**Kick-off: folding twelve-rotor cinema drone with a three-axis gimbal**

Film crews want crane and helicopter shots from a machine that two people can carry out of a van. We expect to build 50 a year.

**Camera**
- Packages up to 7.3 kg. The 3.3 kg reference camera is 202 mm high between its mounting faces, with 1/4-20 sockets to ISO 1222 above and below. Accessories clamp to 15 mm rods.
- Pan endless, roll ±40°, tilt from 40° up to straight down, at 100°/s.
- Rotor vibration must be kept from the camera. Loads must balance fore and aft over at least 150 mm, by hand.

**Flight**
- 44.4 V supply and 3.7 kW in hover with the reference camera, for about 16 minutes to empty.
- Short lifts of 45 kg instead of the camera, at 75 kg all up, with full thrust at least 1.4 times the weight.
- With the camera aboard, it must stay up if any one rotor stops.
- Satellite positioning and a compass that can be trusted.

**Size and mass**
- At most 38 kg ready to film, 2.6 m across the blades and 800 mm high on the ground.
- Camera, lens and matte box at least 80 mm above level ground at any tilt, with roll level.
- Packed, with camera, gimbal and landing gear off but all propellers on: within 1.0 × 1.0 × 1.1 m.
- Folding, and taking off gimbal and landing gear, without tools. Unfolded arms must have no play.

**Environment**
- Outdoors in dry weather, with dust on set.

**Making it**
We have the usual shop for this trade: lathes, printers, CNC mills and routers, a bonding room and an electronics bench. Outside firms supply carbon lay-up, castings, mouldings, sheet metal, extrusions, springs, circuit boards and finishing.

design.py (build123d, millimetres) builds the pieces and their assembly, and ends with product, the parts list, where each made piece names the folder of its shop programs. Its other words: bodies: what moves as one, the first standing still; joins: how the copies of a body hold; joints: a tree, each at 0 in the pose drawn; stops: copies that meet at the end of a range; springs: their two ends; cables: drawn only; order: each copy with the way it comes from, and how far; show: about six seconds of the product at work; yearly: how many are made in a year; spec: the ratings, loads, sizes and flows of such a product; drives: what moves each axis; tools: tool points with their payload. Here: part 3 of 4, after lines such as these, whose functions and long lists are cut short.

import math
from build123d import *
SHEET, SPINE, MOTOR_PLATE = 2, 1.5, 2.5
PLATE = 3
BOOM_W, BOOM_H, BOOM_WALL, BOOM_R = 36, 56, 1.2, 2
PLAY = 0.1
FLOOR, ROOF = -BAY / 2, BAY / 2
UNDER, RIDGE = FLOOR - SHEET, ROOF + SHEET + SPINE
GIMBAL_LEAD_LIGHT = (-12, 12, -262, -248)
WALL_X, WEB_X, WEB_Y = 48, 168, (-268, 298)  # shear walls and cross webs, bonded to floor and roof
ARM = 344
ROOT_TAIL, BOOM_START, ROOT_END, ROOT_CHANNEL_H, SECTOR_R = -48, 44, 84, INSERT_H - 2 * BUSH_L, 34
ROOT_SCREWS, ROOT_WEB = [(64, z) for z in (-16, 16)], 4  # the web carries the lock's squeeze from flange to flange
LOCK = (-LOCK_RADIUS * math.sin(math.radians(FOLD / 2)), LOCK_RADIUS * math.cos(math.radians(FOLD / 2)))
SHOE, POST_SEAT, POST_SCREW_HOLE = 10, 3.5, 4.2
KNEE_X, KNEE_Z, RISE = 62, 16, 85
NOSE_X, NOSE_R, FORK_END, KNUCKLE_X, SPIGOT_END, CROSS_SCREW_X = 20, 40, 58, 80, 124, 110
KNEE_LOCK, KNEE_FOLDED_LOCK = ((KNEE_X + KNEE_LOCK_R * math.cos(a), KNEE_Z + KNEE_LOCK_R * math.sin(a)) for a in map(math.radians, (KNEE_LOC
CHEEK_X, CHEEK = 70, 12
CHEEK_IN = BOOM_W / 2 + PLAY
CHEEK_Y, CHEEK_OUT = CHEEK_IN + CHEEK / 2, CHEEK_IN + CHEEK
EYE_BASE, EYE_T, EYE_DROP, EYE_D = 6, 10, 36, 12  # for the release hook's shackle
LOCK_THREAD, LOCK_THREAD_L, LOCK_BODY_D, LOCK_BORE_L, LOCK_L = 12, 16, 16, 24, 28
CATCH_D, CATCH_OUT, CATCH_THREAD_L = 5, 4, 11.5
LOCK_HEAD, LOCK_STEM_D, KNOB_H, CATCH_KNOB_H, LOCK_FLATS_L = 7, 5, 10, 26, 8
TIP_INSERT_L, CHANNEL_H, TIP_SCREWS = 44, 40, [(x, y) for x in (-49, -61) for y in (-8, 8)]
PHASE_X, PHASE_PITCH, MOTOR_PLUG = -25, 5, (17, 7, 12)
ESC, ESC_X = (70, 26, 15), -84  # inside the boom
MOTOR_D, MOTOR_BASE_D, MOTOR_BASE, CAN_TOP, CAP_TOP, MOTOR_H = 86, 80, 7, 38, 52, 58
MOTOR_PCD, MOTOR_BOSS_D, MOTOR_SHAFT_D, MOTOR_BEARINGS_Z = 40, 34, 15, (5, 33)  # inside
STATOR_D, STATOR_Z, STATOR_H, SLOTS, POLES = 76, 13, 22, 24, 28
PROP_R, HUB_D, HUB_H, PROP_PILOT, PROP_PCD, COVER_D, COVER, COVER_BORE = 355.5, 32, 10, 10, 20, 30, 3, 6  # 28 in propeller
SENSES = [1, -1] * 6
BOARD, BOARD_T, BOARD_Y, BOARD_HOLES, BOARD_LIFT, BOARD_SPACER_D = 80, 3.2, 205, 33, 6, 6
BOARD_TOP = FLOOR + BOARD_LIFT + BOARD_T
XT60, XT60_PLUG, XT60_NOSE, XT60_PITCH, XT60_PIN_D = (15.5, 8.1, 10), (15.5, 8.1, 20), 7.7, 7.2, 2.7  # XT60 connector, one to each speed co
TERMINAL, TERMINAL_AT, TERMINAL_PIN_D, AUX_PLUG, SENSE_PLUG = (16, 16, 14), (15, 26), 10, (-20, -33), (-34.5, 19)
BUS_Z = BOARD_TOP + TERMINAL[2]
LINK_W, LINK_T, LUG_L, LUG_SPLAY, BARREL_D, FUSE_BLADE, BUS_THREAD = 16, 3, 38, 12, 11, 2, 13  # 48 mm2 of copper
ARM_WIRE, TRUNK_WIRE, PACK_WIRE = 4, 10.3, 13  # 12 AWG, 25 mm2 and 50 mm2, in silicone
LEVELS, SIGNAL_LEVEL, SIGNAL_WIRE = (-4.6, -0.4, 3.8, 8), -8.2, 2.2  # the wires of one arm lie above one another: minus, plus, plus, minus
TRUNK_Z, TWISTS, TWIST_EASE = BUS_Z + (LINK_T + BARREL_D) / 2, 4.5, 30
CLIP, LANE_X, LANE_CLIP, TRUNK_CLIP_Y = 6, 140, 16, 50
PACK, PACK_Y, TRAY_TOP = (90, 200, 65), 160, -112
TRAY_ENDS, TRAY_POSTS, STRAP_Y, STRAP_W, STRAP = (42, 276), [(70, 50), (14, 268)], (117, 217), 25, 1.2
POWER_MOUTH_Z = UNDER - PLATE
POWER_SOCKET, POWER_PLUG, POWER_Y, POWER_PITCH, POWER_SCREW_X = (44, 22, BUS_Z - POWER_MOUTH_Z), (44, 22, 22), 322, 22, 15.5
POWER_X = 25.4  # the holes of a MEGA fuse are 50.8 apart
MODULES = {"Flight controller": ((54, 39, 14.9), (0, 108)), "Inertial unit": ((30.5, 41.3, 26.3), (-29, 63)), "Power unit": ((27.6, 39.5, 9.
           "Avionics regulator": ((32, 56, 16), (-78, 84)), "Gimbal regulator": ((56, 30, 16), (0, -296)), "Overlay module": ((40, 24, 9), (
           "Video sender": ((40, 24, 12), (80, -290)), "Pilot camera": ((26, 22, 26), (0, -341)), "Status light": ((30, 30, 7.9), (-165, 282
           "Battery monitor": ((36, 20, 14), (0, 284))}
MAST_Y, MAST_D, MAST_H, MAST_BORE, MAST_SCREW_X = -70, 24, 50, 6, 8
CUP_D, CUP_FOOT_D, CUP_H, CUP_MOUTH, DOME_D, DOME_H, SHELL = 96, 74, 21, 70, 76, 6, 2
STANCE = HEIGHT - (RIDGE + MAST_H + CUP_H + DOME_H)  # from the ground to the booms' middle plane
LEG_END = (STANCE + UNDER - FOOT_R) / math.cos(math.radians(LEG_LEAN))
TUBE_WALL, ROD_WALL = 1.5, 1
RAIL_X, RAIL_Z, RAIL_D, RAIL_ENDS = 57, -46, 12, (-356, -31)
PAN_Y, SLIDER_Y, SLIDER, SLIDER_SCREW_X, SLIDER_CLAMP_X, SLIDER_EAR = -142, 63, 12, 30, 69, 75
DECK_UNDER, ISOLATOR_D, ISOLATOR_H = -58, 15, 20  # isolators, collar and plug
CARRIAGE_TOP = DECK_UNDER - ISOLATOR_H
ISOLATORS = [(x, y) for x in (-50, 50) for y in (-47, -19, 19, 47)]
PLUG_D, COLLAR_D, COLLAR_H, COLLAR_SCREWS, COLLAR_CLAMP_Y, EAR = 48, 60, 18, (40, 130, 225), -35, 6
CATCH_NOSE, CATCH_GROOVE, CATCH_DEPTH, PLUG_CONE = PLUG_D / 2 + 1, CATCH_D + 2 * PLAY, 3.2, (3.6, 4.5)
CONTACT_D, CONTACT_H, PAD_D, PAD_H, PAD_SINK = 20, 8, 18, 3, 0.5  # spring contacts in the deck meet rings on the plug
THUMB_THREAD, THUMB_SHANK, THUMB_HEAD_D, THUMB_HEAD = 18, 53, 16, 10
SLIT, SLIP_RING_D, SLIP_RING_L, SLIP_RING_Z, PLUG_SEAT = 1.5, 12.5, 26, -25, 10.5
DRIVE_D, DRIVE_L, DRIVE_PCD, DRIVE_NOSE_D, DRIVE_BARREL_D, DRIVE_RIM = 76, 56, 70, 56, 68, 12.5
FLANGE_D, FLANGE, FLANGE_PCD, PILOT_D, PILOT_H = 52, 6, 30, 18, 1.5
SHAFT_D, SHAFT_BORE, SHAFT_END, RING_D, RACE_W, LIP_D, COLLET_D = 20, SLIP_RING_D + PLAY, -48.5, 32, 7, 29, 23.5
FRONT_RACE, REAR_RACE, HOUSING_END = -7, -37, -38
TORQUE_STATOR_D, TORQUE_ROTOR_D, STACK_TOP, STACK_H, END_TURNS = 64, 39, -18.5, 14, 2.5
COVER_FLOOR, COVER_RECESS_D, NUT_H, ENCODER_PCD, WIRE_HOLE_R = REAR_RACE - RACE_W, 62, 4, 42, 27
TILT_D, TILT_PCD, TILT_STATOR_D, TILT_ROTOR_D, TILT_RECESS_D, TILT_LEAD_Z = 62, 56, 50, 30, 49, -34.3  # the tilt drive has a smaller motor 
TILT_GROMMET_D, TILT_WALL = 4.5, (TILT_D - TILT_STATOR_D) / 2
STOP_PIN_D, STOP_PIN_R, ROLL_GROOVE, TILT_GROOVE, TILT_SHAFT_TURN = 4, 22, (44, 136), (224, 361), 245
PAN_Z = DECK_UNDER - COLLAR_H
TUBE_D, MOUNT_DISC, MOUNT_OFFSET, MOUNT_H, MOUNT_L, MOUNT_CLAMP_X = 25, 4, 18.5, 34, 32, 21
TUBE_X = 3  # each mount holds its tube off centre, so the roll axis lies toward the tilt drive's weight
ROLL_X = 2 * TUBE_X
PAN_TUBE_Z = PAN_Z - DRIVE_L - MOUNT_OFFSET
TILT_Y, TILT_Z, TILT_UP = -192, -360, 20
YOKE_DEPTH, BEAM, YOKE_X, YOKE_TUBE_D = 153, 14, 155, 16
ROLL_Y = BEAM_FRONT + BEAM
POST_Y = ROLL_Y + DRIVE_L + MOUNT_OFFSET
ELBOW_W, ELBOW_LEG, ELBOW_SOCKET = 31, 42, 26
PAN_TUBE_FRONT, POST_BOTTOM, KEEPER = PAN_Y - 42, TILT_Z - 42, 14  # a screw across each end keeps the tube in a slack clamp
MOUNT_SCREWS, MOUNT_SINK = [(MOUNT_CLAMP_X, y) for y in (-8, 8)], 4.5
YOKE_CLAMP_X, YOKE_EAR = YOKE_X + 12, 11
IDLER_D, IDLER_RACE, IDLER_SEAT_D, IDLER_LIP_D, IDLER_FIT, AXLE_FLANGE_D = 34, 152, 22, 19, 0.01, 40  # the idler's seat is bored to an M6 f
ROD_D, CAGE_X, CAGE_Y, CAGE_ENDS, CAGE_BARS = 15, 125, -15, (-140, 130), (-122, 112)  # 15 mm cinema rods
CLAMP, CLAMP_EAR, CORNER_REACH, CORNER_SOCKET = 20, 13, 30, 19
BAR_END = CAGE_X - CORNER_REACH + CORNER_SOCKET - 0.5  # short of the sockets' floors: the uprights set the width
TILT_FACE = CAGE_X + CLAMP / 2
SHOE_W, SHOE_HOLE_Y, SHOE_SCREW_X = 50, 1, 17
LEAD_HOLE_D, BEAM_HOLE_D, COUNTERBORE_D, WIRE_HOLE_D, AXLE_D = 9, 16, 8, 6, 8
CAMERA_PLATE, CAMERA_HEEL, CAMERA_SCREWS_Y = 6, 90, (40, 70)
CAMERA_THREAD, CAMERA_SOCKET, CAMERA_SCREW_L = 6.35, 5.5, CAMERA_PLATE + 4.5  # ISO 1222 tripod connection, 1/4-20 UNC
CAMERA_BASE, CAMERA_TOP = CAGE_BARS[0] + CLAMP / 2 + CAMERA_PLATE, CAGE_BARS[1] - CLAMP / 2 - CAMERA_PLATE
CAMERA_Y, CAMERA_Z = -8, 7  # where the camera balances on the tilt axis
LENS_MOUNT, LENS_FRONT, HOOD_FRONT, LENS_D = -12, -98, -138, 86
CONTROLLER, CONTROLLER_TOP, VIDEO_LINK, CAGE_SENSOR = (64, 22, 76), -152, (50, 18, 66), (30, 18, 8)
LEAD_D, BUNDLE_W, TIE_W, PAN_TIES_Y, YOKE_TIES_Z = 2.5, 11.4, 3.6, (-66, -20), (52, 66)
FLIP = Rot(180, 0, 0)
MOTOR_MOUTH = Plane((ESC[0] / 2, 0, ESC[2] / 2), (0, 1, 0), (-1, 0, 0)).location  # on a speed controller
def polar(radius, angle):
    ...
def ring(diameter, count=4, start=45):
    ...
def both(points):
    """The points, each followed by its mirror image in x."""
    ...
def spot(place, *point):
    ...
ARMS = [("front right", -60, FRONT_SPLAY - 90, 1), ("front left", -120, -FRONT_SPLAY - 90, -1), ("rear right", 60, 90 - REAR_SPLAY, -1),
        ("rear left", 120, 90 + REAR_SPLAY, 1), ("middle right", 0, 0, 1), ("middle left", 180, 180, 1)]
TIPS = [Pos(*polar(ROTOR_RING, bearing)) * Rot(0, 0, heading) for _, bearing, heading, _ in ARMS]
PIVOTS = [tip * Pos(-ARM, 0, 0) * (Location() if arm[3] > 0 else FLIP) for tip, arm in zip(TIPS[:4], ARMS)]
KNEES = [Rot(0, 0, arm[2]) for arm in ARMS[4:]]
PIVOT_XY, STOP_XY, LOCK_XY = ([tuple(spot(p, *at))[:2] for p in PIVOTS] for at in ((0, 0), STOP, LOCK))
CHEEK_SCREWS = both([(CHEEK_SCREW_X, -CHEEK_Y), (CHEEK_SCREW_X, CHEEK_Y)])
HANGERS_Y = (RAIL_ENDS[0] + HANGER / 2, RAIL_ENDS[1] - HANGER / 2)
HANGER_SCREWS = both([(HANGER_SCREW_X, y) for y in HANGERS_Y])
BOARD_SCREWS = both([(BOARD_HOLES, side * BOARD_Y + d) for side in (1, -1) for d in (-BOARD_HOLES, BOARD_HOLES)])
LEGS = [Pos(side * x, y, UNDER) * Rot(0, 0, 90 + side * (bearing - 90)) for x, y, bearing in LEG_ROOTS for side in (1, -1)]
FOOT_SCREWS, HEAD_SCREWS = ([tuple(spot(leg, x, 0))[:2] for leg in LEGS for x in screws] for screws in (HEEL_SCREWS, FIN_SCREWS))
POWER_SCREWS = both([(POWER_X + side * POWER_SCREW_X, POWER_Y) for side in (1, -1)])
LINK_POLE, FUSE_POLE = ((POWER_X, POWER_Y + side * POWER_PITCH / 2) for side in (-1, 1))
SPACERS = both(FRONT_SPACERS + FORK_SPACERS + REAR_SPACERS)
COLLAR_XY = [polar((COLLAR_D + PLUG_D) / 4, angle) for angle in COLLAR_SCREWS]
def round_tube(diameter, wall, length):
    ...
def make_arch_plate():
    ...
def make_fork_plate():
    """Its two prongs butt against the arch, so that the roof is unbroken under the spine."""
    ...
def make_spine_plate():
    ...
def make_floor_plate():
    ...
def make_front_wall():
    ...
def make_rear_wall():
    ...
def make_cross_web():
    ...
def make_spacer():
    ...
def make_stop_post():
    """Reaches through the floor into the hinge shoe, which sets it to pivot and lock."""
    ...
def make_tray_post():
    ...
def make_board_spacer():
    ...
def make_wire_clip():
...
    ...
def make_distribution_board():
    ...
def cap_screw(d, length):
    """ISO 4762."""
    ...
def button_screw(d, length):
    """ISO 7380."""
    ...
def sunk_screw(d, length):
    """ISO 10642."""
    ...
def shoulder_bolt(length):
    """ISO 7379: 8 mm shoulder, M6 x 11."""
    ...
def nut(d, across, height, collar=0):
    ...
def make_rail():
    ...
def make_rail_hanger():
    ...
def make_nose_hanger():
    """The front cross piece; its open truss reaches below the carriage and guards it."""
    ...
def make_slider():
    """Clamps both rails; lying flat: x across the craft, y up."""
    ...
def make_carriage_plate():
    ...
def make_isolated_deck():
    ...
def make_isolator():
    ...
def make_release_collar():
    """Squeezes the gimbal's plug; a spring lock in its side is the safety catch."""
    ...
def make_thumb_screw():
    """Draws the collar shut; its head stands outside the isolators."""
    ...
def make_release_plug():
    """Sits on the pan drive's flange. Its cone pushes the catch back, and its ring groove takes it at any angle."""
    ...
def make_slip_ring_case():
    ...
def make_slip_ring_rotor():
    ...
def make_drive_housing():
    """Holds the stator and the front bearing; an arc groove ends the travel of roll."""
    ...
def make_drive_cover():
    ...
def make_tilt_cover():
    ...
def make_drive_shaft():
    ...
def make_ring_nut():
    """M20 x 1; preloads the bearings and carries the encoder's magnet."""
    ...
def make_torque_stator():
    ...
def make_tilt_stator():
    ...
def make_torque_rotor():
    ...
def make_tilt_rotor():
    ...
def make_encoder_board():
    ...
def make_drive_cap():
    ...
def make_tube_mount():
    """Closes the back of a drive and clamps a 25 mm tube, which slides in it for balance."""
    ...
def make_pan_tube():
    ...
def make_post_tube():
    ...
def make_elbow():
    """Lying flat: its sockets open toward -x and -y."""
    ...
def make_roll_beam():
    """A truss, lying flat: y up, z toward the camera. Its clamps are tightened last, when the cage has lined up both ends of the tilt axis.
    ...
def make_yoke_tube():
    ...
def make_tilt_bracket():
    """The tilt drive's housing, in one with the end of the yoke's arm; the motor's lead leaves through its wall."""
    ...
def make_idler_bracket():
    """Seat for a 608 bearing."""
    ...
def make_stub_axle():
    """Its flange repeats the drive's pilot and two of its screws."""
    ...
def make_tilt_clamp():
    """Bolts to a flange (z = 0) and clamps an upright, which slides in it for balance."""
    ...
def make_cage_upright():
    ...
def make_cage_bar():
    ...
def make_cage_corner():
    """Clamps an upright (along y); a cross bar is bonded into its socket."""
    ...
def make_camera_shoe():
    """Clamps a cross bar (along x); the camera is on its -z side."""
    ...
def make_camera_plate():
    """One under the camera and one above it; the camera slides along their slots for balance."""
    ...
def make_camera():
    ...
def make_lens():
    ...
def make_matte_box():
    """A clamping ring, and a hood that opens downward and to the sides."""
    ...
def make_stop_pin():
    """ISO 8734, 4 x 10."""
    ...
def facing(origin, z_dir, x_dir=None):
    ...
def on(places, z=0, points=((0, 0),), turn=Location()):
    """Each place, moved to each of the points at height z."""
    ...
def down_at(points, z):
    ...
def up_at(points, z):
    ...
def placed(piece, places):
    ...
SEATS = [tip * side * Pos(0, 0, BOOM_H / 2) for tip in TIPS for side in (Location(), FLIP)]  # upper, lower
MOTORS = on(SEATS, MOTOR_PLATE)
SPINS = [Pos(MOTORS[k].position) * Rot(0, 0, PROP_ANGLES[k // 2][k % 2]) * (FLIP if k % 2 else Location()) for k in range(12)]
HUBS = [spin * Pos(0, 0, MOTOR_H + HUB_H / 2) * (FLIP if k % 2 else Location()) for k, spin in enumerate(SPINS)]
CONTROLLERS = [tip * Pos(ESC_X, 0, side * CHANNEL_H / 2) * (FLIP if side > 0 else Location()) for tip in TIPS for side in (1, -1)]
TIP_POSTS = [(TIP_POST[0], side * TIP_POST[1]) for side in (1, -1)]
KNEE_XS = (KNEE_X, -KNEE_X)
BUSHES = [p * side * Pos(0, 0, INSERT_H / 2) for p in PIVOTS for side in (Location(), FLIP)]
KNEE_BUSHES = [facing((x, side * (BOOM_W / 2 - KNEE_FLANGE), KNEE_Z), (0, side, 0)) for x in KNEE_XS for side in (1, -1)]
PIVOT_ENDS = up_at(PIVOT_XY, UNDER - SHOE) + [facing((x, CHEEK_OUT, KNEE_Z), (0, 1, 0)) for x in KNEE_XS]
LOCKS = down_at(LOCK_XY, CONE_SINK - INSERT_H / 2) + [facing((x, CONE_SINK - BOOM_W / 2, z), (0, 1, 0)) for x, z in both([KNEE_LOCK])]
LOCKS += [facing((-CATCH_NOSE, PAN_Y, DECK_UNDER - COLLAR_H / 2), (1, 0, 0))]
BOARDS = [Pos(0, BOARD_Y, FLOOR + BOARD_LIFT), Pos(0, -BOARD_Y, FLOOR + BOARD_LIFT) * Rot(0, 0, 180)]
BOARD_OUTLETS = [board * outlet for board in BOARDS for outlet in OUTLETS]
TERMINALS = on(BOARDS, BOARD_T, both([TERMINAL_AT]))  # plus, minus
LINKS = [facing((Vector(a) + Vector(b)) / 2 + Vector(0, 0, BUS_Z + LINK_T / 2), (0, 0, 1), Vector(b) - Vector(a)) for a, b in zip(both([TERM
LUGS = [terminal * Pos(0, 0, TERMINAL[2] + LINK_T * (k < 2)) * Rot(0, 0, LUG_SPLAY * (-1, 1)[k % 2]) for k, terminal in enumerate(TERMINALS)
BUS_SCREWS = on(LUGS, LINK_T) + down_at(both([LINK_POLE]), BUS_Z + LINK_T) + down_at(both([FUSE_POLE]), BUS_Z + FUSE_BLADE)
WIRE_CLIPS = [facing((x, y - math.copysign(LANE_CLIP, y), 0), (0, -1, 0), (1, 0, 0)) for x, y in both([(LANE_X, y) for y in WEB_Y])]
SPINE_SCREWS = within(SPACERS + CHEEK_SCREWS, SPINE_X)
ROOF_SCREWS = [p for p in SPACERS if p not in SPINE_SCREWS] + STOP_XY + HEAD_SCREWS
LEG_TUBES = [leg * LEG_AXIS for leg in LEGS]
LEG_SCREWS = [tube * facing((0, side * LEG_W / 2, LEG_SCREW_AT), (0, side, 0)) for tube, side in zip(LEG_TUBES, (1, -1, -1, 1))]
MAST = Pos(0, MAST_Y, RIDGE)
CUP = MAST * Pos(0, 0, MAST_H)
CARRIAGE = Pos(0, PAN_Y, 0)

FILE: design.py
# The keyed sockets face opposite ways, so that the fuse joins one pack's minus to the other's plus
POWER_MOUTHS = [Pos(side * POWER_X, POWER_Y, POWER_MOUTH_Z) * Rot(0, 0, side * 90) for side in (1, -1)]
SLIDERS_Y = (-SLIDER_Y, SLIDER_Y)
DRIVES = [Pos(0, PAN_Y, PAN_Z), facing((ROLL_X, ROLL_Y, TILT_Z), (0, -1, 0), (1, 0, 0)), facing((TILT_FACE, TILT_Y, TILT_Z), (-1, 0, 0), (0, 0, 1))]  # pan, roll, tilt
SHAFTS = [*DRIVES[:2], DRIVES[2] * Rot(0, 0, TILT_SHAFT_TURN)]
RACES = [drive * Pos(0, 0, z - RACE_W) for drive in DRIVES for z in (FRONT_RACE, REAR_RACE)]
MOUNTS = [drive * Pos(0, 0, -DRIVE_L) * Rot(0, 0, turn) for drive, turn in zip(DRIVES, (0, 180))]
YOKE = DRIVES[1] * Pos(-ROLL_X, 0, 0)
IDLER_HUB = facing((-YOKE_X, TILT_Y, TILT_Z), (-1, 0, 0), (0, 0, 1))
IDLER = facing((-IDLER_RACE, TILT_Y, TILT_Z), (-1, 0, 0))
CAGE = Pos(0, TILT_Y, TILT_Z) * Rot(-TILT_UP, 0, 0)
CAMERA = CAGE * Pos(0, CAMERA_Y, CAMERA_Z)
CAMERA_SCREWS = [(0, CAMERA_Y + y) for y in CAMERA_SCREWS_Y]
TILT_CLAMPS = [CAGE * facing((side * TILT_FACE, 0, 0), (-side, 0, 0), (0, 0, side)) for side in (1, -1)]
CORNERS = [CAGE * facing((side * CAGE_X, CAGE_Y, z), (0, -1, 0), (side, 0, 0)) for z in CAGE_BARS for side in (1, -1)]
SHOES = [CAGE * Pos(0, CAGE_Y, CAGE_BARS[0]) * Rot(0, 180, 0), CAGE * Pos(0, CAGE_Y, CAGE_BARS[1])]
CONTROLLER_Y = POST_Y + ELBOW_W / 2 + CONTROLLER[1] / 2
LINK = Pos(TUBE_X - (ELBOW_W + VIDEO_LINK[1]) / 2, POST_Y - 10, PAN_TUBE_Z + ELBOW_W / 2 - VIDEO_LINK[2]) * Rot(0, 0, 90)
KEPT_TUBES = [facing((TUBE_X, PAN_TUBE_FRONT, PAN_TUBE_Z), (0, 1, 0), (1, 0, 0)), Pos(TUBE_X, POST_Y, POST_BOTTOM)]
KEEPERS = [tube * facing((TUBE_D / 2, 0, KEEPER), (1, 0, 0)) for tube in KEPT_TUBES]
SENSOR_Y = SHOE_HOLE_Y + 8


def module(name, piece=None):
    size, (x, y) = MODULES[name]
    return placed(piece or cased(size), [Pos(x, y, UNDER) * FLIP if name == "Status light" else Pos(x, y, FLOOR)])


if __name__ == "__main__":
    assembly = Compound(children=[
        *placed(make_floor_plate(), [Pos(0, 0, UNDER)]),  # Floor plate
        *placed(make_arch_plate(), [Pos(0, 0, ROOF)]),  # Arch plate
        *placed(make_fork_plate(), [Pos(0, 0, ROOF)]),  # Fork plate
        *placed(make_spine_plate(), [Pos(0, 0, ROOF + SHEET)]),  # Spine plate
        *placed(make_front_wall(), [Plane.YZ.offset(x - SHEET / 2).location for x in (WALL_X, -WALL_X)]),  # Front wall
        *placed(make_rear_wall(), [Plane.YZ.offset(x - SHEET / 2).location for x in (WALL_X, -WALL_X)]),  # Rear wall
        *placed(make_cross_web(), [Plane.XZ.offset(-y - SHEET / 2).location for y in WEB_Y]),  # Cross web
        *placed(make_spacer(), down_at(SPACERS, FLOOR)),  # Spacer
        *placed(make_stop_post(), down_at(STOP_XY, UNDER - POST_SEAT)),  # Stop post
        *placed(button_screw(4, 10), up_at(SPACERS, UNDER)),  # Floor screw
        *placed(make_lifting_eye(), [Pos(0, 0, UNDER)]),  # Lifting eye
        *placed(button_screw(4, 16), up_at(CHEEK_SCREWS, UNDER - EYE_BASE)),  # Eye screw
        *placed(button_screw(4, 12), down_at(SPINE_SCREWS, RIDGE)),  # Spine screw
        *placed(button_screw(4, 10), down_at(ROOF_SCREWS, ROOF + SHEET)),  # Roof screw
        *placed(make_lock_cheek(), [Plane.XZ.offset(CHEEK_IN).location]),  # Lock cheek
        *placed(make_plain_cheek(), [Plane.XZ.offset(-CHEEK_OUT).location]),  # Plain cheek
        *placed(make_stop_block(), [Pos(0, 0, ROOF - SHEET)]),  # Stop block
        *placed(make_hinge_shoe(), [Pos(0, 0, UNDER - SHOE / 2) * p for p in PIVOTS]),  # Hinge shoe
        *placed(button_screw(4, 10), up_at(STOP_XY, UNDER - SHOE + POST_SEAT)),  # Shoe screw
        *placed(make_pivot_sleeve(), down_at(PIVOT_XY, FLOOR)),  # Pivot sleeve
        *placed(shoulder_bolt(70), down_at(PIVOT_XY, ROOF + SHEET)),  # Pivot bolt
        *placed(shoulder_bolt(60), [facing((x, -CHEEK_OUT, KNEE_Z), (0, -1, 0)) for x in KNEE_XS]),  # Knee bolt
        *placed(round_tube(12, 2.8, 1.6), PIVOT_ENDS),  # Pivot washer
        *placed(nut(6, 10, 5.2, 1.8), on(PIVOT_ENDS, 1.6)),  # Pivot nut
        *placed(make_lock_housing(), LOCKS[:6]),  # Lock housing
        *placed(make_catch_housing(), LOCKS[6:]),  # Catch housing
        *placed(make_lock_pin(), LOCKS[:6]),  # Lock pin
        *placed(make_catch_pin(), LOCKS[6:]),  # Catch pin
        *placed(make_lock_spring(), on(LOCKS, -LOCK_BORE_L)),  # Lock spring
        *placed(make_lock_knob(), on(LOCKS[:6], -LOCK_L)),  # Lock knob
        *placed(make_catch_knob(), on(LOCKS[6:], -LOCK_L)),  # Catch knob
        *placed(make_short_boom(), PIVOTS),  # Short boom
        *placed(make_root_insert(), PIVOTS),  # Root insert
        *placed(button_screw(3, 6), [pivot * facing((x, -BOOM_W / 2, z), (0, -1, 0)) for pivot in PIVOTS for x, z in ROOT_SCREWS]),  # Root screw
        *placed(make_long_boom(), KNEES),  # Long boom
        *placed(make_knuckle(), KNEES),  # Knuckle
        *placed(button_screw(4, 6), [knee * facing((CROSS_SCREW_X, side * BOOM_W / 2, 0), (0, side, 0)) for knee in KNEES for side in (1, -1)]),  # Cross screw
        *placed(make_pivot_bush(), BUSHES),  # Pivot bush
        *placed(make_knee_bush(), KNEE_BUSHES),  # Knee bush
        *placed(make_tip_insert(), TIPS),  # Tip insert
        *placed(make_speed_controller(), CONTROLLERS),  # Speed controller
        *placed(cable_plug(MOTOR_PLUG), [case * MOTOR_MOUTH for case in CONTROLLERS]),  # Motor plug
        *placed(make_motor_plate(), SEATS),  # Motor plate
        *placed(button_screw(4, 10), on(MOTORS, 0, TIP_SCREWS)),  # Tip screw
        *placed(make_tip_post(), on(TIPS, -BOOM_H / 2, TIP_POSTS)),  # Tip post
        *placed(button_screw(3, 10), on(MOTORS, 0, TIP_POSTS)),  # Post screw

        *placed(button_screw(4, 10), on(SEATS, 0, ring(MOTOR_PCD), FLIP)),  # Motor screw
        *placed(make_motor_base(), MOTORS),  # Motor base
        *placed(make_motor_stator(), on(MOTORS, STATOR_Z)),  # Motor stator
        *placed(make_motor_bearing(), [motor * Pos(0, 0, z) for motor in MOTORS for z in MOTOR_BEARINGS_Z]),  # Motor bearing
        *placed(make_motor_shaft(), SPINS),  # Motor shaft
        *placed(make_motor_can(), SPINS),  # Motor can
        *placed(make_motor_cap(), SPINS),  # Motor cap
        *placed(make_anticlockwise_propeller(), [hub for hub, sense in zip(HUBS, SENSES) if sense > 0]),  # Anticlockwise propeller
        *placed(make_clockwise_propeller(), [hub for hub, sense in zip(HUBS, SENSES) if sense < 0]),  # Clockwise propeller
        *placed(make_prop_cover(), on(SPINS, MOTOR_H + HUB_H)),  # Prop cover
        *placed(button_screw(4, 20), on(SPINS, MOTOR_H + HUB_H + COVER, both([(PROP_PCD / 2, 0)]))),  # Prop screw
        *placed(make_distribution_board(), BOARDS),  # Distribution board
        *placed(make_board_terminal(), TERMINALS),  # Board terminal
        *placed(make_controller_socket(), BOARD_OUTLETS),  # Controller socket
        *placed(make_controller_plug(), BOARD_OUTLETS),  # Controller plug
        *placed(make_board_spacer(), down_at(BOARD_SCREWS, FLOOR)),  # Board spacer
        *placed(button_screw(3, 16), down_at(BOARD_SCREWS, BOARD_TOP)),  # Board screw
        *placed(nut(3, 5.5, 2.4, 1.6), up_at(BOARD_SCREWS, UNDER)),  # Board nut
        *placed(make_wire_clip(), WIRE_CLIPS),  # Wire clip
        *placed(make_trunk_clip(), [Plane.XZ.offset(side * TRUNK_CLIP_Y).location for side in (1, -1)]),  # Trunk clip
        *module("Flight controller"),  # Flight controller
        *module("Inertial unit"),  # Inertial unit
        *module("Power unit"),  # Power unit
        *module("Avionics regulator"),  # Avionics regulator
        *module("Gimbal regulator"),  # Gimbal regulator
        *module("Overlay module"),  # Overlay module
        *module("Video sender", make_video_sender()),  # Video sender
        *module("Pilot camera", make_pilot_camera()),  # Pilot camera
        *module("Status light"),  # Status light
        *module("Battery monitor"),  # Battery monitor
        *placed(make_main_fuse(), [Pos(0, FUSE_POLE[1], BUS_Z)]),  # Main fuse
        *placed(make_bus_link(), LINKS),  # Bus link
        *placed(make_cable_lug(), LUGS),  # Cable lug
        *placed(make_bus_screw(), BUS_SCREWS),  # Bus screw
        *placed(make_antenna_mast(), [MAST]),  # Antenna mast
        *placed(button_screw(3, 8), on([MAST], -SPINE, both([(MAST_SCREW_X, 0)]), FLIP)),  # Mast screw
        *placed(make_antenna_cup(), [CUP]),  # Antenna cup
        *placed(sunk_screw(3, 8), on([CUP], PLATE - 0.05, both([(MAST_SCREW_X, 0)]))),  # Cup screw
        *placed(make_satellite_receiver(), on([CUP], PLATE)),  # Satellite receiver
        *placed(make_antenna_dome(), on([CUP], CUP_H)),  # Antenna dome
        *placed(make_leg_bracket(), [leg * Plane.XZ.location for leg in LEGS]),  # Leg bracket
        *placed(button_screw(4, 10), down_at(FOOT_SCREWS, FLOOR)),  # Bracket screw
        *placed(make_leg(), LEG_TUBES),  # Leg
        *placed(make_knurled_screw(), LEG_SCREWS),  # Leg screw
        *placed(make_foot(), on(LEG_TUBES, LEG_END)),  # Foot
        *placed(make_tray_post(), down_at(both(TRAY_POSTS), TRAY_TOP)),  # Tray post
        *placed(button_screw(4, 10), down_at(both(TRAY_POSTS), FLOOR) + up_at(both(TRAY_POSTS), TRAY_TOP - PLATE)),  # Tray screw
        *placed(make_battery_tray(), [Pos(0, 0, TRAY_TOP - PLATE)]),  # Battery tray
        *placed(cased(PACK), down_at(both([(PACK[0] / 2, PACK_Y)]), TRAY_TOP)),  # Battery pack
        *placed(make_strap(), down_at([(0, y) for y in STRAP_Y], TRAY_TOP - PLATE)),  # Battery strap
        *placed(make_power_socket(), POWER_MOUTHS),  # Power socket
        *placed(button_screw(3, 12), down_at(POWER_SCREWS, FLOOR)),  # Power screw
        *placed(nut(3, 5.5, 2.4, 1.6), up_at(POWER_SCREWS, POWER_MOUTH_Z)),  # Power nut
        *placed(cable_plug(POWER_PLUG), POWER_MOUTHS),  # Power plug
        *placed(make_nose_hanger(), [Plane.XZ.offset(-HANGERS_Y[0]).location]),  # Nose hanger
        *placed(make_rail_hanger(), [Plane.XZ.offset(-HANGERS_Y[1]).location]),  # Rail hanger
        *placed(button_screw(4, 10), down_at(HANGER_SCREWS, FLOOR)),  # Hanger screw
        *placed(make_rail(), [facing((x, RAIL_ENDS[0], RAIL_Z), (0, 1, 0)) for x in (RAIL_X, -RAIL_X)]),  # Rail
        *placed(make_slider(), [Plane.XZ.offset(-PAN_Y - y).location for y in SLIDERS_Y]),  # Slider
        *placed(make_knurled_screw(), on([CARRIAGE], RAIL_Z - 10, both([(SLIDER_CLAMP_X, y) for y in SLIDERS_Y]), FLIP)),  # Slider screw
        *placed(make_carriage_plate(), on([CARRIAGE], CARRIAGE_TOP - PLATE)),  # Carriage plate
        *placed(button_screw(4, 10), on([CARRIAGE], CARRIAGE_TOP - PLATE, both([(SLIDER_SCREW_X, y) for y in SLIDERS_Y]), FLIP)),  # Carriage screw
        *placed(make_isolator(), on([CARRIAGE], CARRIAGE_TOP, ISOLATORS)),  # Isolator
        *placed(button_screw(3, 8), on([CARRIAGE], CARRIAGE_TOP - PLATE, ISOLATORS, FLIP)),  # Isolator screw
        *placed(make_isolated_deck(), on([CARRIAGE], DECK_UNDER)),  # Isolated deck
        *placed(button_screw(3, 8), on([CARRIAGE], DECK_UNDER + PLATE, COLLAR_XY + ISOLATORS)),  # Deck screw
        *placed(make_gimbal_socket(), on([CARRIAGE], DECK_UNDER)),  # Gimbal socket
        *placed(make_gimbal_plug(), on([CARRIAGE], DECK_UNDER - PAD_SINK)),  # Gimbal plug
        *placed(make_release_collar(), on([CARRIAGE], DECK_UNDER)),  # Release collar
        *placed(make_thumb_screw(), [facing((9, PAN_Y + COLLAR_CLAMP_Y, DECK_UNDER - COLLAR_H / 2), (1, 0, 0))]),  # Thumb screw
        *placed(make_release_plug(), DRIVES[:1]),  # Release plug
        *placed(make_slip_ring_case(), on(DRIVES[:1], SLIP_RING_Z)),  # Slip ring case
        *placed(make_slip_ring_rotor(), on(DRIVES[:1], SLIP_RING_Z)),  # Slip ring rotor
        *placed(cap_screw(4, 16), on(DRIVES[:2], PLUG_SEAT, ring(FLANGE_PCD))),  # Flange screw
        *placed(make_drive_housing(), DRIVES[:2]),  # Drive housing
        *placed(make_drive_cover(), DRIVES[:2]),  # Drive cover
        *placed(make_tilt_cover(), DRIVES[2:]),  # Tilt cover
        *placed(round_tube(WIRE_HOLE_D, 1.5, REAR_RACE + 1 - COVER_FLOOR), on(DRIVES[:2], COVER_FLOOR, [(0, WIRE_HOLE_R)]) + on([MAST], -SPINE)),  # Wire grommet
        *placed(round_tube(TILT_GROMMET_D, 0.9, TILT_WALL), [DRIVES[2] * facing((0, TILT_STATOR_D / 2, TILT_LEAD_Z), (0, 1, 0))]),  # Tilt grommet
        *placed(make_drive_shaft(), SHAFTS),  # Drive shaft
        *placed(round_tube(23.8, 1.9, RACE_W), RACES),  # Drive inner race
        *placed(round_tube(RING_D, 4.05, RACE_W), RACES),  # Drive outer race
        *placed(make_torque_stator(), on(DRIVES[:2], STACK_TOP - STACK_H)),  # Torque stator
        *placed(make_torque_rotor(), DRIVES[:2]),  # Torque rotor
        *placed(make_tilt_stator(), on(DRIVES[2:], STACK_TOP - STACK_H)),  # Tilt stator
        *placed(make_tilt_rotor(), DRIVES[2:]),  # Tilt rotor
        *placed(make_ring_nut(), on(DRIVES, COVER_FLOOR)),  # Ring nut
        *placed(round_tube(31, 2.45, 3), on(DRIVES, COVER_FLOOR - NUT_H)),  # Encoder magnet
        *placed(make_encoder_board(), on(DRIVES, COVER_FLOOR, turn=FLIP)),  # Encoder board
        *placed(cap_screw(2, 5), on(DRIVES, COVER_FLOOR - 1.6, both([(ENCODER_PCD / 2, 0)]), FLIP)),  # Encoder screw
        *placed(make_stop_pin(), on(SHAFTS[1:], -10, [(0, STOP_PIN_R)])),  # Stop pin
        *placed(make_tube_mount(), MOUNTS),  # Tube mount
        *placed(cap_screw(3, 30), on(MOUNTS, -MOUNT_DISC, ring(DRIVE_PCD), FLIP)),  # Mount screw
        *placed(cap_screw(4, 20), on(MOUNTS, MOUNT_SINK - MOUNT_H, MOUNT_SCREWS, FLIP)),  # Tube screw
        *placed(make_drive_cap(), on(DRIVES[2:], -DRIVE_L - PLATE)),  # Drive cap
        *placed(cap_screw(3, 30), on(DRIVES[2:], -DRIVE_L - PLATE, ring(TILT_PCD), FLIP)),  # Cap screw
        *placed(make_pan_tube(), KEPT_TUBES[:1]),  # Pan tube
        *placed(cable_tie(TUBE_D), [facing((TUBE_X, y, PAN_TUBE_Z), (0, -1, 0), (1, 0, 0)) for y in PAN_TIES_Y]),  # Pan tie
        *placed(make_elbow(), [facing((TUBE_X, POST_Y, PAN_TUBE_Z), (1, 0, 0), (0, 1, 0))]),  # Elbow
        *placed(make_post_tube(), KEPT_TUBES[1:]),  # Post tube
        *placed(cap_screw(3, 30), KEEPERS),  # Keeper screw
        *placed(nut(3, 5.5, 2.4, 1.6), on(KEEPERS, -TUBE_D, turn=FLIP)),  # Keeper nut
        *placed(tube_plug(TUBE_D), on(KEPT_TUBES, turn=FLIP)),  # Tube plug
        *placed(cased(CONTROLLER), [Pos(TUBE_X, CONTROLLER_Y, CONTROLLER_TOP - CONTROLLER[2])]),  # Gimbal controller
        *placed(make_video_link(), [LINK]),  # Video link
        *placed(make_roll_beam(), [YOKE]),  # Roll beam
        *placed(make_yoke_tube(), on([YOKE], 0, both([(YOKE_X, 0)]))),  # Yoke tube
        *placed(cap_screw(3, 20), [YOKE * facing((x, y, BEAM / 2), (0, 1, 0)) for x, y in both([(YOKE_CLAMP_X, YOKE_EAR)])]),  # Yoke screw
        *placed(tube_plug(YOKE_TUBE_D), on([YOKE], 0, both([(YOKE_X, 0)]), FLIP)),  # Yoke plug
        *placed(cable_tie(YOKE_TUBE_D), [YOKE * Pos(YOKE_X, 0, z) * FLIP for z in YOKE_TIES_Z]),  # Yoke tie
        *placed(make_tilt_bracket(), DRIVES[2:]),  # Tilt bracket
        *placed(make_idler_bracket(), [IDLER_HUB]),  # Idler bracket
        *placed(round_tube(IDLER_SEAT_D, 4.7, RACE_W), [IDLER]),  # Idler outer race
        *placed(round_tube(12.5, 2.25, RACE_W), [IDLER]),  # Idler inner race
        *placed(make_stub_axle(), TILT_CLAMPS[1:]),  # Stub axle
        *placed(nut(8, 13, 4), on([IDLER], RACE_W)),  # Axle nut
        *placed(make_tilt_clamp(), TILT_CLAMPS),  # Tilt clamp
        *placed(cap_screw(4, 25), on(TILT_CLAMPS, CLAMP, ring(FLANGE_PCD, 2, 0))),  # Hub screw
        *placed(cap_screw(4, 20), on(TILT_CLAMPS, CLAMP, [(0, CAGE_Y - CLAMP_EAR)]) + on(SHOES, CLAMP / 2, [(0, -CLAMP_EAR)])),  # Clamp screw
        *placed(make_cage_upright(), on([CAGE], CAGE_ENDS[0], both([(CAGE_X, CAGE_Y)]))),  # Cage upright
        *placed(tube_plug(ROD_D, ROD_WALL), [p for z, turn in zip(CAGE_ENDS, (FLIP, Location())) for p in on([CAGE], z, both([(CAGE_X, CAGE_Y)]), turn)]),  # Cage plug
        *placed(make_cage_bar(), [CAGE * facing((-BAR_END, CAGE_Y, z), (1, 0, 0)) for z in CAGE_BARS]),  # Cage bar
        *placed(make_cage_corner(), CORNERS),  # Cage corner
        *placed(cap_screw(3, 20), on(CORNERS, CLAMP / 2, [(CLAMP_EAR, 0)])),  # Corner screw
        *placed(make_camera_shoe(), SHOES),  # Camera shoe
        *placed(make_camera_plate(), [CAGE * Pos(0, 0, z) for z in (CAMERA_BASE - CAMERA_PLATE, CAMERA_TOP)]),  # Camera plate
        *placed(cap_screw(4, 25), on(SHOES, CLAMP / 2, both([(SHOE_SCREW_X, SHOE_HOLE_Y - CAGE_Y)]))),  # Plate screw
        *placed(cap_screw(CAMERA_THREAD, CAMERA_SCREW_L), on([CAGE], CAMERA_BASE - CAMERA_PLATE, CAMERA_SCREWS, FLIP) + on([CAGE], CAMERA_TOP + CAMERA_PLATE, CAMERA_SCREWS[:1])),  # Camera screw
        *placed(cased(CAGE_SENSOR), [CAGE * facing((0, SENSOR_Y, CAGE_BARS[1]), (0, 1, 0), (1, 0, 0))]),  # Cage sensor
        *placed(make_camera(), [CAMERA]),  # Camera
        *placed(make_lens(), [CAMERA * Plane.XZ.offset(-LENS_MOUNT).location]),  # Lens
        *placed(make_matte_box(), [CAMERA * Plane.XZ.offset(-LENS_FRONT).location]),  # Matte box
    ])


# ---- Cables
BLACK, RED, GREY = "black rubber", "#5a1410 rubber", "#303030 rubber"
LANE_Y, MIDDLE_LANE_X = -9.5, 16.5
LOOP_X, LOOP_LEGS, BOW_X = 56, (10, 36), 41  # slack for the folds: a loop beyond each cross web, a bow before each knee
ARM_BODIES = [f"{arm[0]} arm" for arm in ARMS]


def aloft(*point):
    return [round(v, 2) for v in Vector(*point) + Vector(0, 0, STANCE)]


def way(place, x=0, y=0, z=1):
    return [round(v, 5) for v in spot(place, x, y, z) - place.position]


def cable(d, finish, *legs):
    """A cable along legs of (body, corners), bent at a little over three diameters."""
    corners = [(body, Vector(point)) for body, points in legs for point in points]
    runs = [(b[1] - a[1]).normalized() for a, b in zip(corners, corners[1:])]
    through = []
    for (body, point), before, after in zip(corners, runs[:1] + runs, runs + runs[-1:]):
        cut = 3.2 * d * math.tan(math.radians(before.get_angle(after)) / 2)
        for place, run in ((point - before * cut, before), (point + after * cut, after)) if cut > 0.5 else ((point, after),):
            through.append([body, aloft(place), [round(v, 4) for v in run]])
    return {"d": d, "finish": finish, "through": through}


def along_arm(arm, height, shift, terminal):
    """From the body through the fold and the boom to a terminal (y, z) of a speed controller."""
    sense, inlet = ARMS[arm][3], ESC_X - ESC[0] / 2
    if arm < 4:
        line = lambda x: spot(TIPS[arm], x - ARM, sense * (LANE_Y - shift), height)
        side, web = (1, -1)[arm % 2], WEB_Y[arm // 2]
        near, far = (web + math.copysign(run, web) for run in (LOOP_LEGS[0] - shift, LOOP_LEGS[1] + shift))
        loop = [(side * (x - shift), y, height) for x, y in ((LANE_X, near), (LOOP_X, near), (LOOP_X, far))]
        legs = [("frame", [*loop, line((far - line(0).Y) / (line(1).Y - line(0).Y))]), (ARM_BODIES[arm], [line(ROOT_TAIL), line(ROOT_END + 10)])]
    else:
        legs = [(ARM_BODIES[arm], [spot(KNEES[arm - 4], x, shift, height) for x in (KNUCKLE_X, SPIGOT_END + 20)])]
    return [*legs, (ARM_BODIES[arm], [spot(TIPS[arm], inlet - 95, terminal[0], height), *[spot(TIPS[arm], x, *terminal) for x in (inlet - 25, inlet)]])]


def arm_cables(arm):
    side, pair = (1, -1)[arm % 2], 2 * (4, 3, 0, 1, 2, 5)[arm]
    terminal_z, flight = CHANNEL_H / 2 - ESC[2] / 2, MODULES["Flight controller"]
    flight_x, flight_y, flight_front = flight[0][0] / 2, flight[1][1], flight[1][1] - flight[0][1] / 2
    cables = []
    for height, (upper, pole) in zip(LEVELS, ((0, -1), (0, 1), (1, 1), (1, -1))):
        start = [spot(BOARD_OUTLETS[pair + upper], pole * XT60_PITCH / 2, 0, XT60_PLUG[2])]
        start += [start[0] + Vector(way(BOARD_OUTLETS[pair])) * (9 if arm < 4 else 14 - abs(start[0].X) / 5)]
        run = [(side * x, start[0].Y) for x in (105, LANE_X)] if arm < 4 else [(side * x, side * y) for x, y in ((BOW_X, 121), (BOW_X, 104), (MIDDLE_LANE_X, 85), (MIDDLE_LANE_X, 0))]
        cables.append(cable(ARM_WIRE, RED if pole > 0 else BLACK, ("frame", start + [(*point, height) for point in run]),
                            *along_arm(arm, height, 0, (3 * pole - 3, terminal_z * (2 * upper - 1)))))
    for upper, shift in ((1, 1.3), (-1, -1.3)):
        if arm < 2:
            x, y = side * (3 - shift), -100 - shift
            start = [(x, flight_front, -18), (x, y, -18), (side * (72 - shift), y, -18), (side * (LANE_X - shift), -172 - shift, SIGNAL_LEVEL)]
        elif arm < 4:
            y = flight_y + 8 + shift
            start = [(side * flight_x, y, -18), (side * (72 - shift), y, -18), (side * (96 - shift), 165 + shift, SIGNAL_LEVEL), (side * (LANE_X - shift), 225 + shift, SIGNAL_LEVEL)]
        else:
            x = side * (8 + side * shift)
            start = [*[(x + bow, y, -15) for bow, y in ((0, flight_front), (0, 85), (12, 75), (12, 68), (0, 58), (0, 45))], (x, 32, SIGNAL_LEVEL - 2), (x, side * shift, SIGNAL_LEVEL - 2),
                     (side * 24, side * shift, SIGNAL_LEVEL)]
        cables.append(cable(SIGNAL_WIRE, GREY, ("frame", start), *along_arm(arm, SIGNAL_LEVEL, shift, (9 + shift * (-ARMS[arm][3] if arm < 4 else 1), upper * terminal_z))))
        for y in (-PHASE_PITCH, 0, PHASE_PITCH):
            points = [(ESC_X + ESC[0] / 2 + MOTOR_PLUG[2], y, upper * terminal_z), (PHASE_X, y, upper * terminal_z), (PHASE_X, y, upper * (BOOM_H / 2 + MOTOR_PLATE))]
            cables.append(cable(3.5, BLACK, (ARM_BODIES[arm], [spot(TIPS[arm], *p) for p in points])))
    return cables


def trunk_cable(pole):
    """One of the pair between the boards. It is twisted, so that its field cancels short of the compass; the twist eases off toward the lugs."""
    lug, through = spot(LUGS[0], 0, -LUG_L, BARREL_D / 2), []

    def point(y):
        ease = max(0, abs(y) - lug.Y + TWIST_EASE)
        turns = TWISTS * (0.5 - (y - math.copysign(ease ** 2 / 2 / TWIST_EASE, y)) / (2 * lug.Y - TWIST_EASE))
        x, z = polar(pole * (TRUNK_WIRE / 2 + (lug.X - TRUNK_WIRE / 2) * (ease / TWIST_EASE) ** 3), 360 * turns)
        return Vector(x, y, TRUNK_Z + z + (lug.Z - TRUNK_Z) * y / lug.Y)

    for k in range(20, -21, -1):
        y = lug.Y * k / 20
        through.append(["frame", aloft(point(y)), [round(v, 4) for v in (point(y - 0.1) - point(y + 0.1)).normalized()]])
    return {"d": TRUNK_WIRE, "finish": RED if pole > 0 else BLACK, "through": through}


def top_of(name):
    return FLOOR + MODULES[name][0][2]


def body_cables():
    pack_end, lead_z, plug_end, socket_front = PACK_Y + PACK[1] / 2, TRAY_TOP + 10, POWER_MOUTH_Z - POWER_PLUG[2], POWER_Y - POWER_SOCKET[0] / 2
    aux_x, aux_y, aux_z = AUX_PLUG[0], BOARD_Y + AUX_PLUG[1], BOARD_TOP + 7
    heavy = [cable(PACK_WIRE, finish, ("frame", [(side * x, pack_end, lead_z), (side * pole[0], pole[1], lead_z), (side * pole[0], pole[1], plug_end)]))
             for side in (1, -1) for (x, pole), finish in zip(((45, LINK_POLE), (78, FUSE_POLE)), (RED, BLACK)[::side])]
    drop, pairs, contact_z = sum(GIMBAL_LEAD_LIGHT[2:]) / 2, [], DECK_UNDER + PLATE + CONTACT_H / 2
    for s, finish in ((-2, RED), (2, BLACK)):
        pairs += [cable(LEAD_D, finish, ("frame", points)) for points in (
            [(aux_x + s, aux_y, aux_z), (aux_x + s, aux_y, 2 + s), (-60, 158, 2 + s), (s - 86, 120, 2 + s), (s - 86, 100, 2 + s), (s - 86, 100, top_of("Avionics regulator"))],
            [(-70, 90 + s, top_of("Avionics regulator")), (-70, 90 + s, 17), (82, 90 + s, 17), (82, 90 + s, top_of("Power unit"))],
            [(-aux_x - s, -aux_y, aux_z), (-aux_x - s, -aux_y, 17), (-aux_x - s, -296, 17), (-aux_x - s, -296, top_of("Gimbal regulator"))],
            [(6 + s, -311, -20), (6 + s, -330, -20)])]  # pilot camera
        loop = [(s, -290, top_of("Gimbal regulator")), (s, -290, 3), (s, drop, 3), (s, drop, RAIL_Z), (s, -310 - s, RAIL_Z), (-26 - s, -310 - s, RAIL_Z)]  # the slide's slack
        pairs += [cable(LEAD_D, finish, ("frame", loop), ("carriage", [(-26 - s, PAN_Y - 75, RAIL_Z), (-s, PAN_Y - 30, contact_z), (-s, PAN_Y - CONTACT_D / 2 - 2.8, contact_z)])),
                  cable(LEAD_D, finish, ("carriage", [(s, PAN_Y, DECK_UNDER - PAD_SINK - PAD_H), (s, PAN_Y, PAN_Z + SLIP_RING_Z)]))]
    sense_x, sense_y = SENSE_PLUG[0], BOARD_Y + SENSE_PLUG[1]
    light = [
        [(72, 99, top_of("Power unit")), (72, 99, -9), (54, 99, -9), (38, 99, -19), (27, 99, -19)],
        [(-22, 75, top_of("Inertial unit")), (-22, 75, 7), (-22, 98, 7), (-22, 98, top_of("Flight controller"))],
        [(-27, 124, -18), (-55, 124, -18), (-55, 150, -25), (-80, 178, -25), (-105, 205, -34.5), (-165, 245, -34.5), (-165, 267, -34.5)],  # status light
        [(27, 124, -18), (55, 124, -18), (55, 150, -25), (55, 235, -25), (55, 262, -18), (8, 262, -18), (8, 274, -18)],  # battery monitor
        [(sense_x, sense_y, aux_z), (sense_x, sense_y, -3), (sense_x - 2, 245, -3), (sense_x - 2, 266, -22), (sense_x - 2, 280, -22), (-18, 280, -22)],  # its bus voltage
        *[[(side * 28, socket_front, -18), (side * 28, 289, -18), (side * 18, 289, -18)] for side in (1, -1)],  # the packs' data, from the sockets' signal pins
        *[[(side * POWER_X, y, z) for y, z in ((pack_end, -60), (272, -60), (290, -48), (socket_front, -48))] for side in (1, -1)],
        [(7.5, 88.5, -21.5), (7.5, -56, -21.5), (22, MAST_Y, -21.5), (22, MAST_Y, 20), (0, MAST_Y, 20), spot(CUP, 0, 0, PLATE)],
        [(-28, -290, -23), (-60, -290, -23)],  # overlay module
        [(-sense_x, -sense_y, aux_z), (-sense_x, -sense_y, 14), (27, -246, 14), (27, -285, 14), (-70, -285, 14), (-70, -285, top_of("Overlay module"))],  # its bus voltage
        [(-80, -291, top_of("Overlay module")), (-80, -291, 22), (80, -291, 22), (80, -291, top_of("Video sender"))],
        [(-5, -330, -23), (-5, -318, -23), (-80, -318, -23), (-80, -302, -23)],  # the pilot camera's video
    ]
    return [*heavy, trunk_cable(1), trunk_cable(-1), *[cable(LEAD_D, GREY, ("frame", points)) for points in light], *pairs]

def gimbal_cables():
    pan, roll, tilt = DRIVES
    out, low, deep, bottom, lie = DRIVE_D / 2 + 8, COVER_FLOOR - 3.5, 2.5 - DRIVE_L, CONTROLLER_TOP - CONTROLLER[2], (LEAD_D + PLAY) / 2
    motor = [(0, WIRE_HOLE_R, STACK_TOP - STACK_H - END_TURNS), (0, WIRE_HOLE_R, deep), (0, out, deep)]
    encoder = [(-3.5, 22.3, low), (-3.5, out, low)]
    local = lambda drive, points: [spot(drive, *p) for p in points]
    on_tube, on_elbow, elbow = PAN_TUBE_Z + TUBE_D / 2 + lie, PAN_TUBE_Z + ELBOW_W / 2 + lie, POST_Y - ELBOW_LEG
    to_top = lambda x: [(x, PAN_Y + 72, on_tube), (x, elbow - 20, on_tube), (x, elbow - 5, on_elbow), (x, CONTROLLER_Y, on_elbow), (x, CONTROLLER_Y, CONTROLLER_TOP)]
    to_bottom = lambda p, x: [(p.X, p.Y, -300), (TUBE_X + x, p.Y, -272), (TUBE_X + x, CONTROLLER_Y, -256), (TUBE_X + x, CONTROLLER_Y, bottom)]
    slip_ring = [[(1, 2.8, deep), (3.2, 18, deep), (3.2, out, deep)], [(2.8, 1, deep), (6.2, 18, deep), (6.2, out, deep)]]
    cables = [cable(LEAD_D, BLACK, ("pan arm", local(pan, points) + to_top(TUBE_X + lane))) for points, lane in zip((encoder, motor, *slip_ring), (-4.2, -1.4, 1.4, 4.2))]
    for points, x in ((motor, 17), (encoder, -17)):
        points = local(roll, points)
        cables.append(cable(LEAD_D, BLACK, ("pan arm", points + to_bottom(points[-1], x))))
    tilt_out = TILT_D / 2 + 8
    through_tilt = lambda x: [(x, tilt_out, deep), (x, 18, deep), (x / 2.4, 0, deep), (x / 2.4, 0, HOUSING_END)]
    ends = [([(0, tilt_out, TILT_LEAD_Z), (0, TILT_STATOR_D / 2 - 2, TILT_LEAD_Z)], []), ([(-3.5, tilt_out, low), encoder[0]], []),
            (through_tilt(-3.6), [(TILT_FACE - CLAMP, 0, -1.5), (54, 0, -1.5)]),
            (through_tilt(3.6), [(TILT_FACE - CLAMP, 0, 1.5), (102, 0, 1.5), (102, SENSOR_Y + 4, 70), (50, SENSOR_Y + 4, CAGE_BARS[1]), (CAGE_SENSOR[0] / 2, SENSOR_Y + 4, CAGE_BARS[1])])]
    for (in_tilt, in_cage), lane, (x, y), height in zip(ends, (3, -3, -6, 6), ((1.6, -1.6), (-1.6, -1.6), (-1.6, 1.6), (1.6, 1.6)), (-1.4, -4.2, 4.2, 1.4)):
        rear = local(roll, [(lane, out, deep), (lane, 18, deep), (x, y, deep), (x, y, HOUSING_END)])
        front, side, under, abreast = BEAM + 3.5, spot(tilt, *in_tilt[0]), -YOKE_TUBE_D / 2 - lie, YOKE_X + height
        yoke = local(roll, [(x, y, 0), (x, y, front)]) + local(YOKE, [(36, height, front), (YOKE_X - 50, height, front), (YOKE_X - 20, height - 17, front), (abreast, height - 17, front),
                                                                       (abreast, under, 44), (abreast, under, 74), (abreast + 19, under, 92)])
        legs = [("pan arm", to_bottom(rear[0], math.copysign(17, lane) + lane)[::-1] + rear), ("yoke", yoke + [side + Vector(0, 12, 0)] + local(tilt, in_tilt))]
        cables.append(cable(LEAD_D, BLACK, *legs, ("cage", local(CAGE, in_cage))))
    link = [(TUBE_X - x, y, -175) for x, y in ((CONTROLLER[0] / 2, CONTROLLER_Y), (44, CONTROLLER_Y), (44, POST_Y), (ELBOW_W / 2 + VIDEO_LINK[1], POST_Y))]
    return cables + [cable(LEAD_D, BLACK, ("pan arm", link))]


# ---- Pieces
def thread(male, d, pitch, start, end):
    return {"male": male, "d": d, "pitch": pitch, "from": list(start), "to": list(end)}


def made(material, finish, *names, **more):
    return {name: {"folder": name.lower().replace(" ", "_"), "material": material, "finish": finish, **more} for name in names}


def standard(size, *names):
    return {name: {"bought": size, "finish": "blackened steel"} for name in names}


def unit(name, bought, grams, finish="black plastic", **more):
    return {name: {"bought": bought, "grams": grams, "finish": finish, **more}}


CARBON, ANODISED, LAMINATE, ALLOY, STRONG_ALLOY = "#261f21 plastic", "black anodised", "phenolic laminate", "aluminium 6061-T6", "aluminium 7075-T6"
ROTOR_MOTOR = "brushless outrunner motor, 120 rpm/V, 50.4 V, 60 A, 730 g, with sealed bearings"
TORQUE_MOTOR = "frameless torque motor 64 x 14, 24 V, 0.8 N m rated, 2.5 N m peak"
TILT_MOTOR = "frameless torque motor 50 x 14, 24 V, 0.5 N m rated, 1.7 N m peak"
SLIP_RING = "capsule slip ring 12.5 x 26, 12 ways, 2 A each"
KNURLED = "knurled thumb screw DIN 464, M4 x 16"
PROPELLER = "carbon propeller 28 x 8.5 in, "
PIECES = {
    **made(ALLOY, ANODISED, "Floor plate", "Arch plate", "Fork plate", "Spine plate", "Front wall", "Rear wall", "Cross web", "Motor plate", "Leg"),
    **made("aluminium 6063-T6", ANODISED, "Short boom", "Long boom", "Cage upright", "Cage bar"),
    **made(LAMINATE, CARBON, "Battery tray", "Isolated deck", "Drive cap"),
    **made(ALLOY, ANODISED, "Spacer", "Stop block", "Root insert", "Tip insert", "Tip post", "Prop cover", "Tray post", "Nose hanger", "Rail hanger", "Release plug",
           "Drive housing", "Drive cover", "Tilt cover", "Tube mount", "Elbow", "Roll beam", "Tilt bracket", "Idler bracket", "Tilt clamp", "Cage corner", "Camera shoe", "Camera plate", "Plain cheek",
           "Rail", "Carriage plate", "Pan tube", "Post tube", "Yoke tube", "Slider", "Lifting eye"),
    **made(STRONG_ALLOY, ANODISED, "Lock cheek", threads=[thread(False, LOCK_THREAD, 1, (x, y, CHEEK), (x, y, 0)) for x, y in both([KNEE_LOCK])]),
    **made(STRONG_ALLOY, ANODISED, "Hinge shoe", threads=[thread(False, LOCK_THREAD, 1, (*LOCK, SHOE / 2), (*LOCK, -SHOE / 2))]),
    **made(ALLOY, ANODISED, "Release collar", threads=[thread(False, LOCK_THREAD, 1, (-CATCH_NOSE - CATCH_THREAD_L, 0, -COLLAR_H / 2), (-PLUG_D / 2, 0, -COLLAR_H / 2)),
                                                       thread(False, 4, 0.7, (-SLIT / 2, COLLAR_CLAMP_Y, -COLLAR_H / 2), (-9, COLLAR_CLAMP_Y, -COLLAR_H / 2))]),
    **made(ALLOY, ANODISED, "Lock knob", "Catch knob", threads=[thread(False, 4, 0.7, (0, 0, 0), (0, 0, -KNOB_H))]),
    **made(ALLOY, ANODISED, "Ring nut", threads=[thread(False, SHAFT_D, 1, (0, 0, 0), (0, 0, -NUT_H))]),
    **made(STRONG_ALLOY, ANODISED, "Drive shaft", threads=[thread(True, SHAFT_D, 1, (0, 0, COVER_FLOOR), (0, 0, SHAFT_END))]),
    **made(ALLOY, "aluminium", "Antenna mast"),
    **made(STRONG_ALLOY, ANODISED, "Stub axle", "Leg bracket", "Knuckle"),
    **made("stainless steel 303", "stainless steel", "Stop post", "Pivot sleeve"),
    **made("stainless steel 303", "stainless steel", "Thumb screw", threads=[thread(True, 4, 0.7, (0, 0, -4), (0, 0, -THUMB_THREAD))]),
    **made("stainless steel 420", "stainless steel", "Lock pin", "Catch pin", threads=[thread(True, 4, 0.7, (0, 0, -LOCK_L), (0, 0, 1 - LOCK_L - KNOB_H))]),
    **made("stainless steel 303", "blackened steel", "Lock housing", threads=[thread(True, LOCK_THREAD, 1, (0, 0, -2.5), (0, 0, 2 - LOCK_THREAD_L))]),
    **made(STRONG_ALLOY, ANODISED, "Catch housing", threads=[thread(True, LOCK_THREAD, 1, (0, 0, 0), (0, 0, -CATCH_THREAD_L))]),
    **made("stainless steel 304", "stainless steel", "Lock spring"),
    **made("phosphor bronze", "phosphor bronze", "Pivot bush", "Knee bush"),
    **made("copper", "tin", "Bus link"),
    **made("acetal (POM)", "black plastic", "Board spacer"),
    **made("PA12", "black plastic", "Wire clip", "Trunk clip"),
    **made("PA12", "#2c2a2a paint", "Antenna cup"),
    **made("PA12", "#e4dcd8 paint", "Antenna dome"),
    **made("FR4", "green plastic", "Distribution board"),
    # Thread locker goes on the screws, the catch's housing, the knobs, the ring nuts and the axle nut; not on clamp, leg, camera and bus screws, which are set again
    **standard("ISO7380 M4x12", "Spine screw"),
    **standard("ISO7380 M4x10", "Floor screw", "Roof screw", "Motor screw", "Bracket screw", "Hanger screw", "Tray screw", "Carriage screw", "Tip screw", "Shoe screw"),
    **standard("ISO7380 M4x20", "Prop screw"),
    **standard("ISO7380 M4x16", "Eye screw"),
    **standard("ISO7380 M4x6", "Cross screw"),
    **standard("ISO7380 M3x6", "Root screw"),
    **standard("ISO7380 M3x8", "Mast screw", "Isolator screw", "Deck screw"),
    **standard("ISO7380 M3x10", "Post screw"),
    **standard("ISO7380 M3x12", "Power screw"),
    **standard("ISO7380 M3x16", "Board screw"),
    **unit("Cup screw", "countersunk socket screw M3 x 8, tinned brass", 0.6, "tin", material="brass", threads=[thread(True, 3, 0.5, (0, 0, -1.9), (0, 0, -8))]),  # close to the compass
    **standard("ISO4762 M4x16", "Flange screw"),
    **standard("ISO4762 M4x20", "Tube screw", "Clamp screw"),
    **standard("ISO4762 M4x25", "Hub screw", "Plate screw"),
    **standard("ISO4762 M3x20", "Corner screw", "Yoke screw"),
    **standard("ISO4762 M3x30", "Mount screw", "Keeper screw", "Cap screw"),
    **standard("ISO4762 M2x5", "Encoder screw"),
    **standard("ISO7089 M6", "Pivot washer"),
    **standard("ISO7040 M6", "Pivot nut"),
    **standard("ISO10511 M3", "Board nut", "Power nut", "Keeper nut"),
    **standard("ISO4035 M8", "Axle nut"),
    # The gimbal's bearings are ordered with non-contact rubber seals on both sides, against dust
    **{name: {"bought": "BEARING 6804"} for name in ("Drive inner race", "Drive outer race")},
    **{name: {"bought": "BEARING 608"} for name in ("Idler inner race", "Idler outer race")},
    **unit("Pivot bolt", "shoulder screw ISO 7379, 8 x 70, M6", 35, "blackened steel", material="steel", threads=[thread(True, 6, 1, (0, 0, -70), (0, 0, -81))]),
    **unit("Knee bolt", "shoulder screw ISO 7379, 8 x 60, M6", 31, "blackened steel", material="steel", threads=[thread(True, 6, 1, (0, 0, -60), (0, 0, -71))]),
    **unit("Camera screw", "camera screw 1/4-20 x 10.5 with socket head", 5.5, "blackened steel", material="steel", threads=[thread(True, CAMERA_THREAD, 1.27, (0, 0, 0), (0, 0, -CAMERA_SCREW_L))]),
    **unit("Slider screw", KNURLED, 9, "blackened steel", material="steel", threads=[thread(True, 4, 0.7, (0, 0, 0), (0, 0, -16))]),
    **unit("Leg screw", KNURLED, 9, "blackened steel", material="steel", threads=[thread(True, 4, 0.7, (0, 0, 0), (0, 0, -16))]),
    **unit("Foot", "rubber foot cap for 30 x 15 tube", 21, "black rubber", material="rubber"),
    **unit("Bus screw", "socket screw M8 x 16 with captive conical washer", 14, "zinc steel", material="steel", threads=[thread(True, 8, 1.25, (0, 0, 0), (0, 0, -14))]),
    **unit("Stop pin", "hardened dowel pin ISO 8734, 4 x 10", 1, "steel", material="steel"),
    **unit("Motor base", ROTOR_MOTOR, 85, ANODISED, material="aluminium", threads=[thread(False, 4, 0.7, (x, y, 0), (x, y, MOTOR_BASE + 1)) for x, y in ring(MOTOR_PCD)]),
    **unit("Motor stator", ROTOR_MOTOR, 345, "copper", material="steel"),
    **unit("Motor bearing", ROTOR_MOTOR, 16, "steel", material="steel"),
    **unit("Motor shaft", ROTOR_MOTOR, 45, "steel", material="steel"),
    **unit("Motor can", ROTOR_MOTOR, 163, "#77767a paint", material="steel"),
    **unit("Motor cap", ROTOR_MOTOR, 60, ANODISED, material="aluminium", threads=[thread(False, 4, 0.7, (x, y, MOTOR_H), (x, y, MOTOR_H - 9)) for x, y in both([(PROP_PCD / 2, 0)])]),
    **unit("Anticlockwise propeller", PROPELLER + "anticlockwise", 100, "#332f2d plastic"),
    **unit("Clockwise propeller", PROPELLER + "clockwise", 100, "#332f2d plastic"),
    **unit("Speed controller", "sensorless speed controller, 50.4 V, 60 A, 80 A peak, with keyed motor socket", 75, ANODISED, material="aluminium"),
    **unit("Battery pack", "lithium polymer battery 6S 22.2 V 22 Ah, 30C, 60C burst, with thermistor and a protection board that only warns in flight", 2600),
    **unit("Battery strap", "hook-and-loop strap 25 x 600", 15, "black fabric", material="fabric"),
    **unit("Power socket", "anti-spark panel socket, two poles with M8 posts and four signal pins, 400 A, 800 A peak", 55,
           threads=[thread(False, 8, 1.25, (x, y, POWER_SOCKET[2]), (x, y, POWER_SOCKET[2] - BUS_THREAD)) for x, y in both([(POWER_PITCH / 2, 0)])]),
    **unit("Power plug", "keyed battery plug for 50 mm2, two poles and four signal pins, 400 A, 800 A peak", 45),
    **unit("Main fuse", "MEGA fuse 500 A 70 V", 20),
    **unit("Board terminal", "solder-in power terminal M8, 400 A", 25, "tin", material="brass", threads=[thread(False, 8, 1.25, (0, 0, TERMINAL[2]), (0, 0, TERMINAL[2] - BUS_THREAD))]),
    **unit("Cable lug", "crimp lug 25 mm2, M8, with insulating sleeve", 14, "tin", material="copper"),
    **unit("Controller socket", "XT60PW board socket, keyed, 30 A, 60 A peak", 4),
    **unit("Controller plug", "XT60 plug, keyed, 30 A, 60 A peak", 4),
    **unit("Motor plug", "three-pole motor plug, keyed, 30 A, 60 A peak", 3),
    **unit("Gimbal socket", "round spring-contact connector, two poles, 8 A", 4),
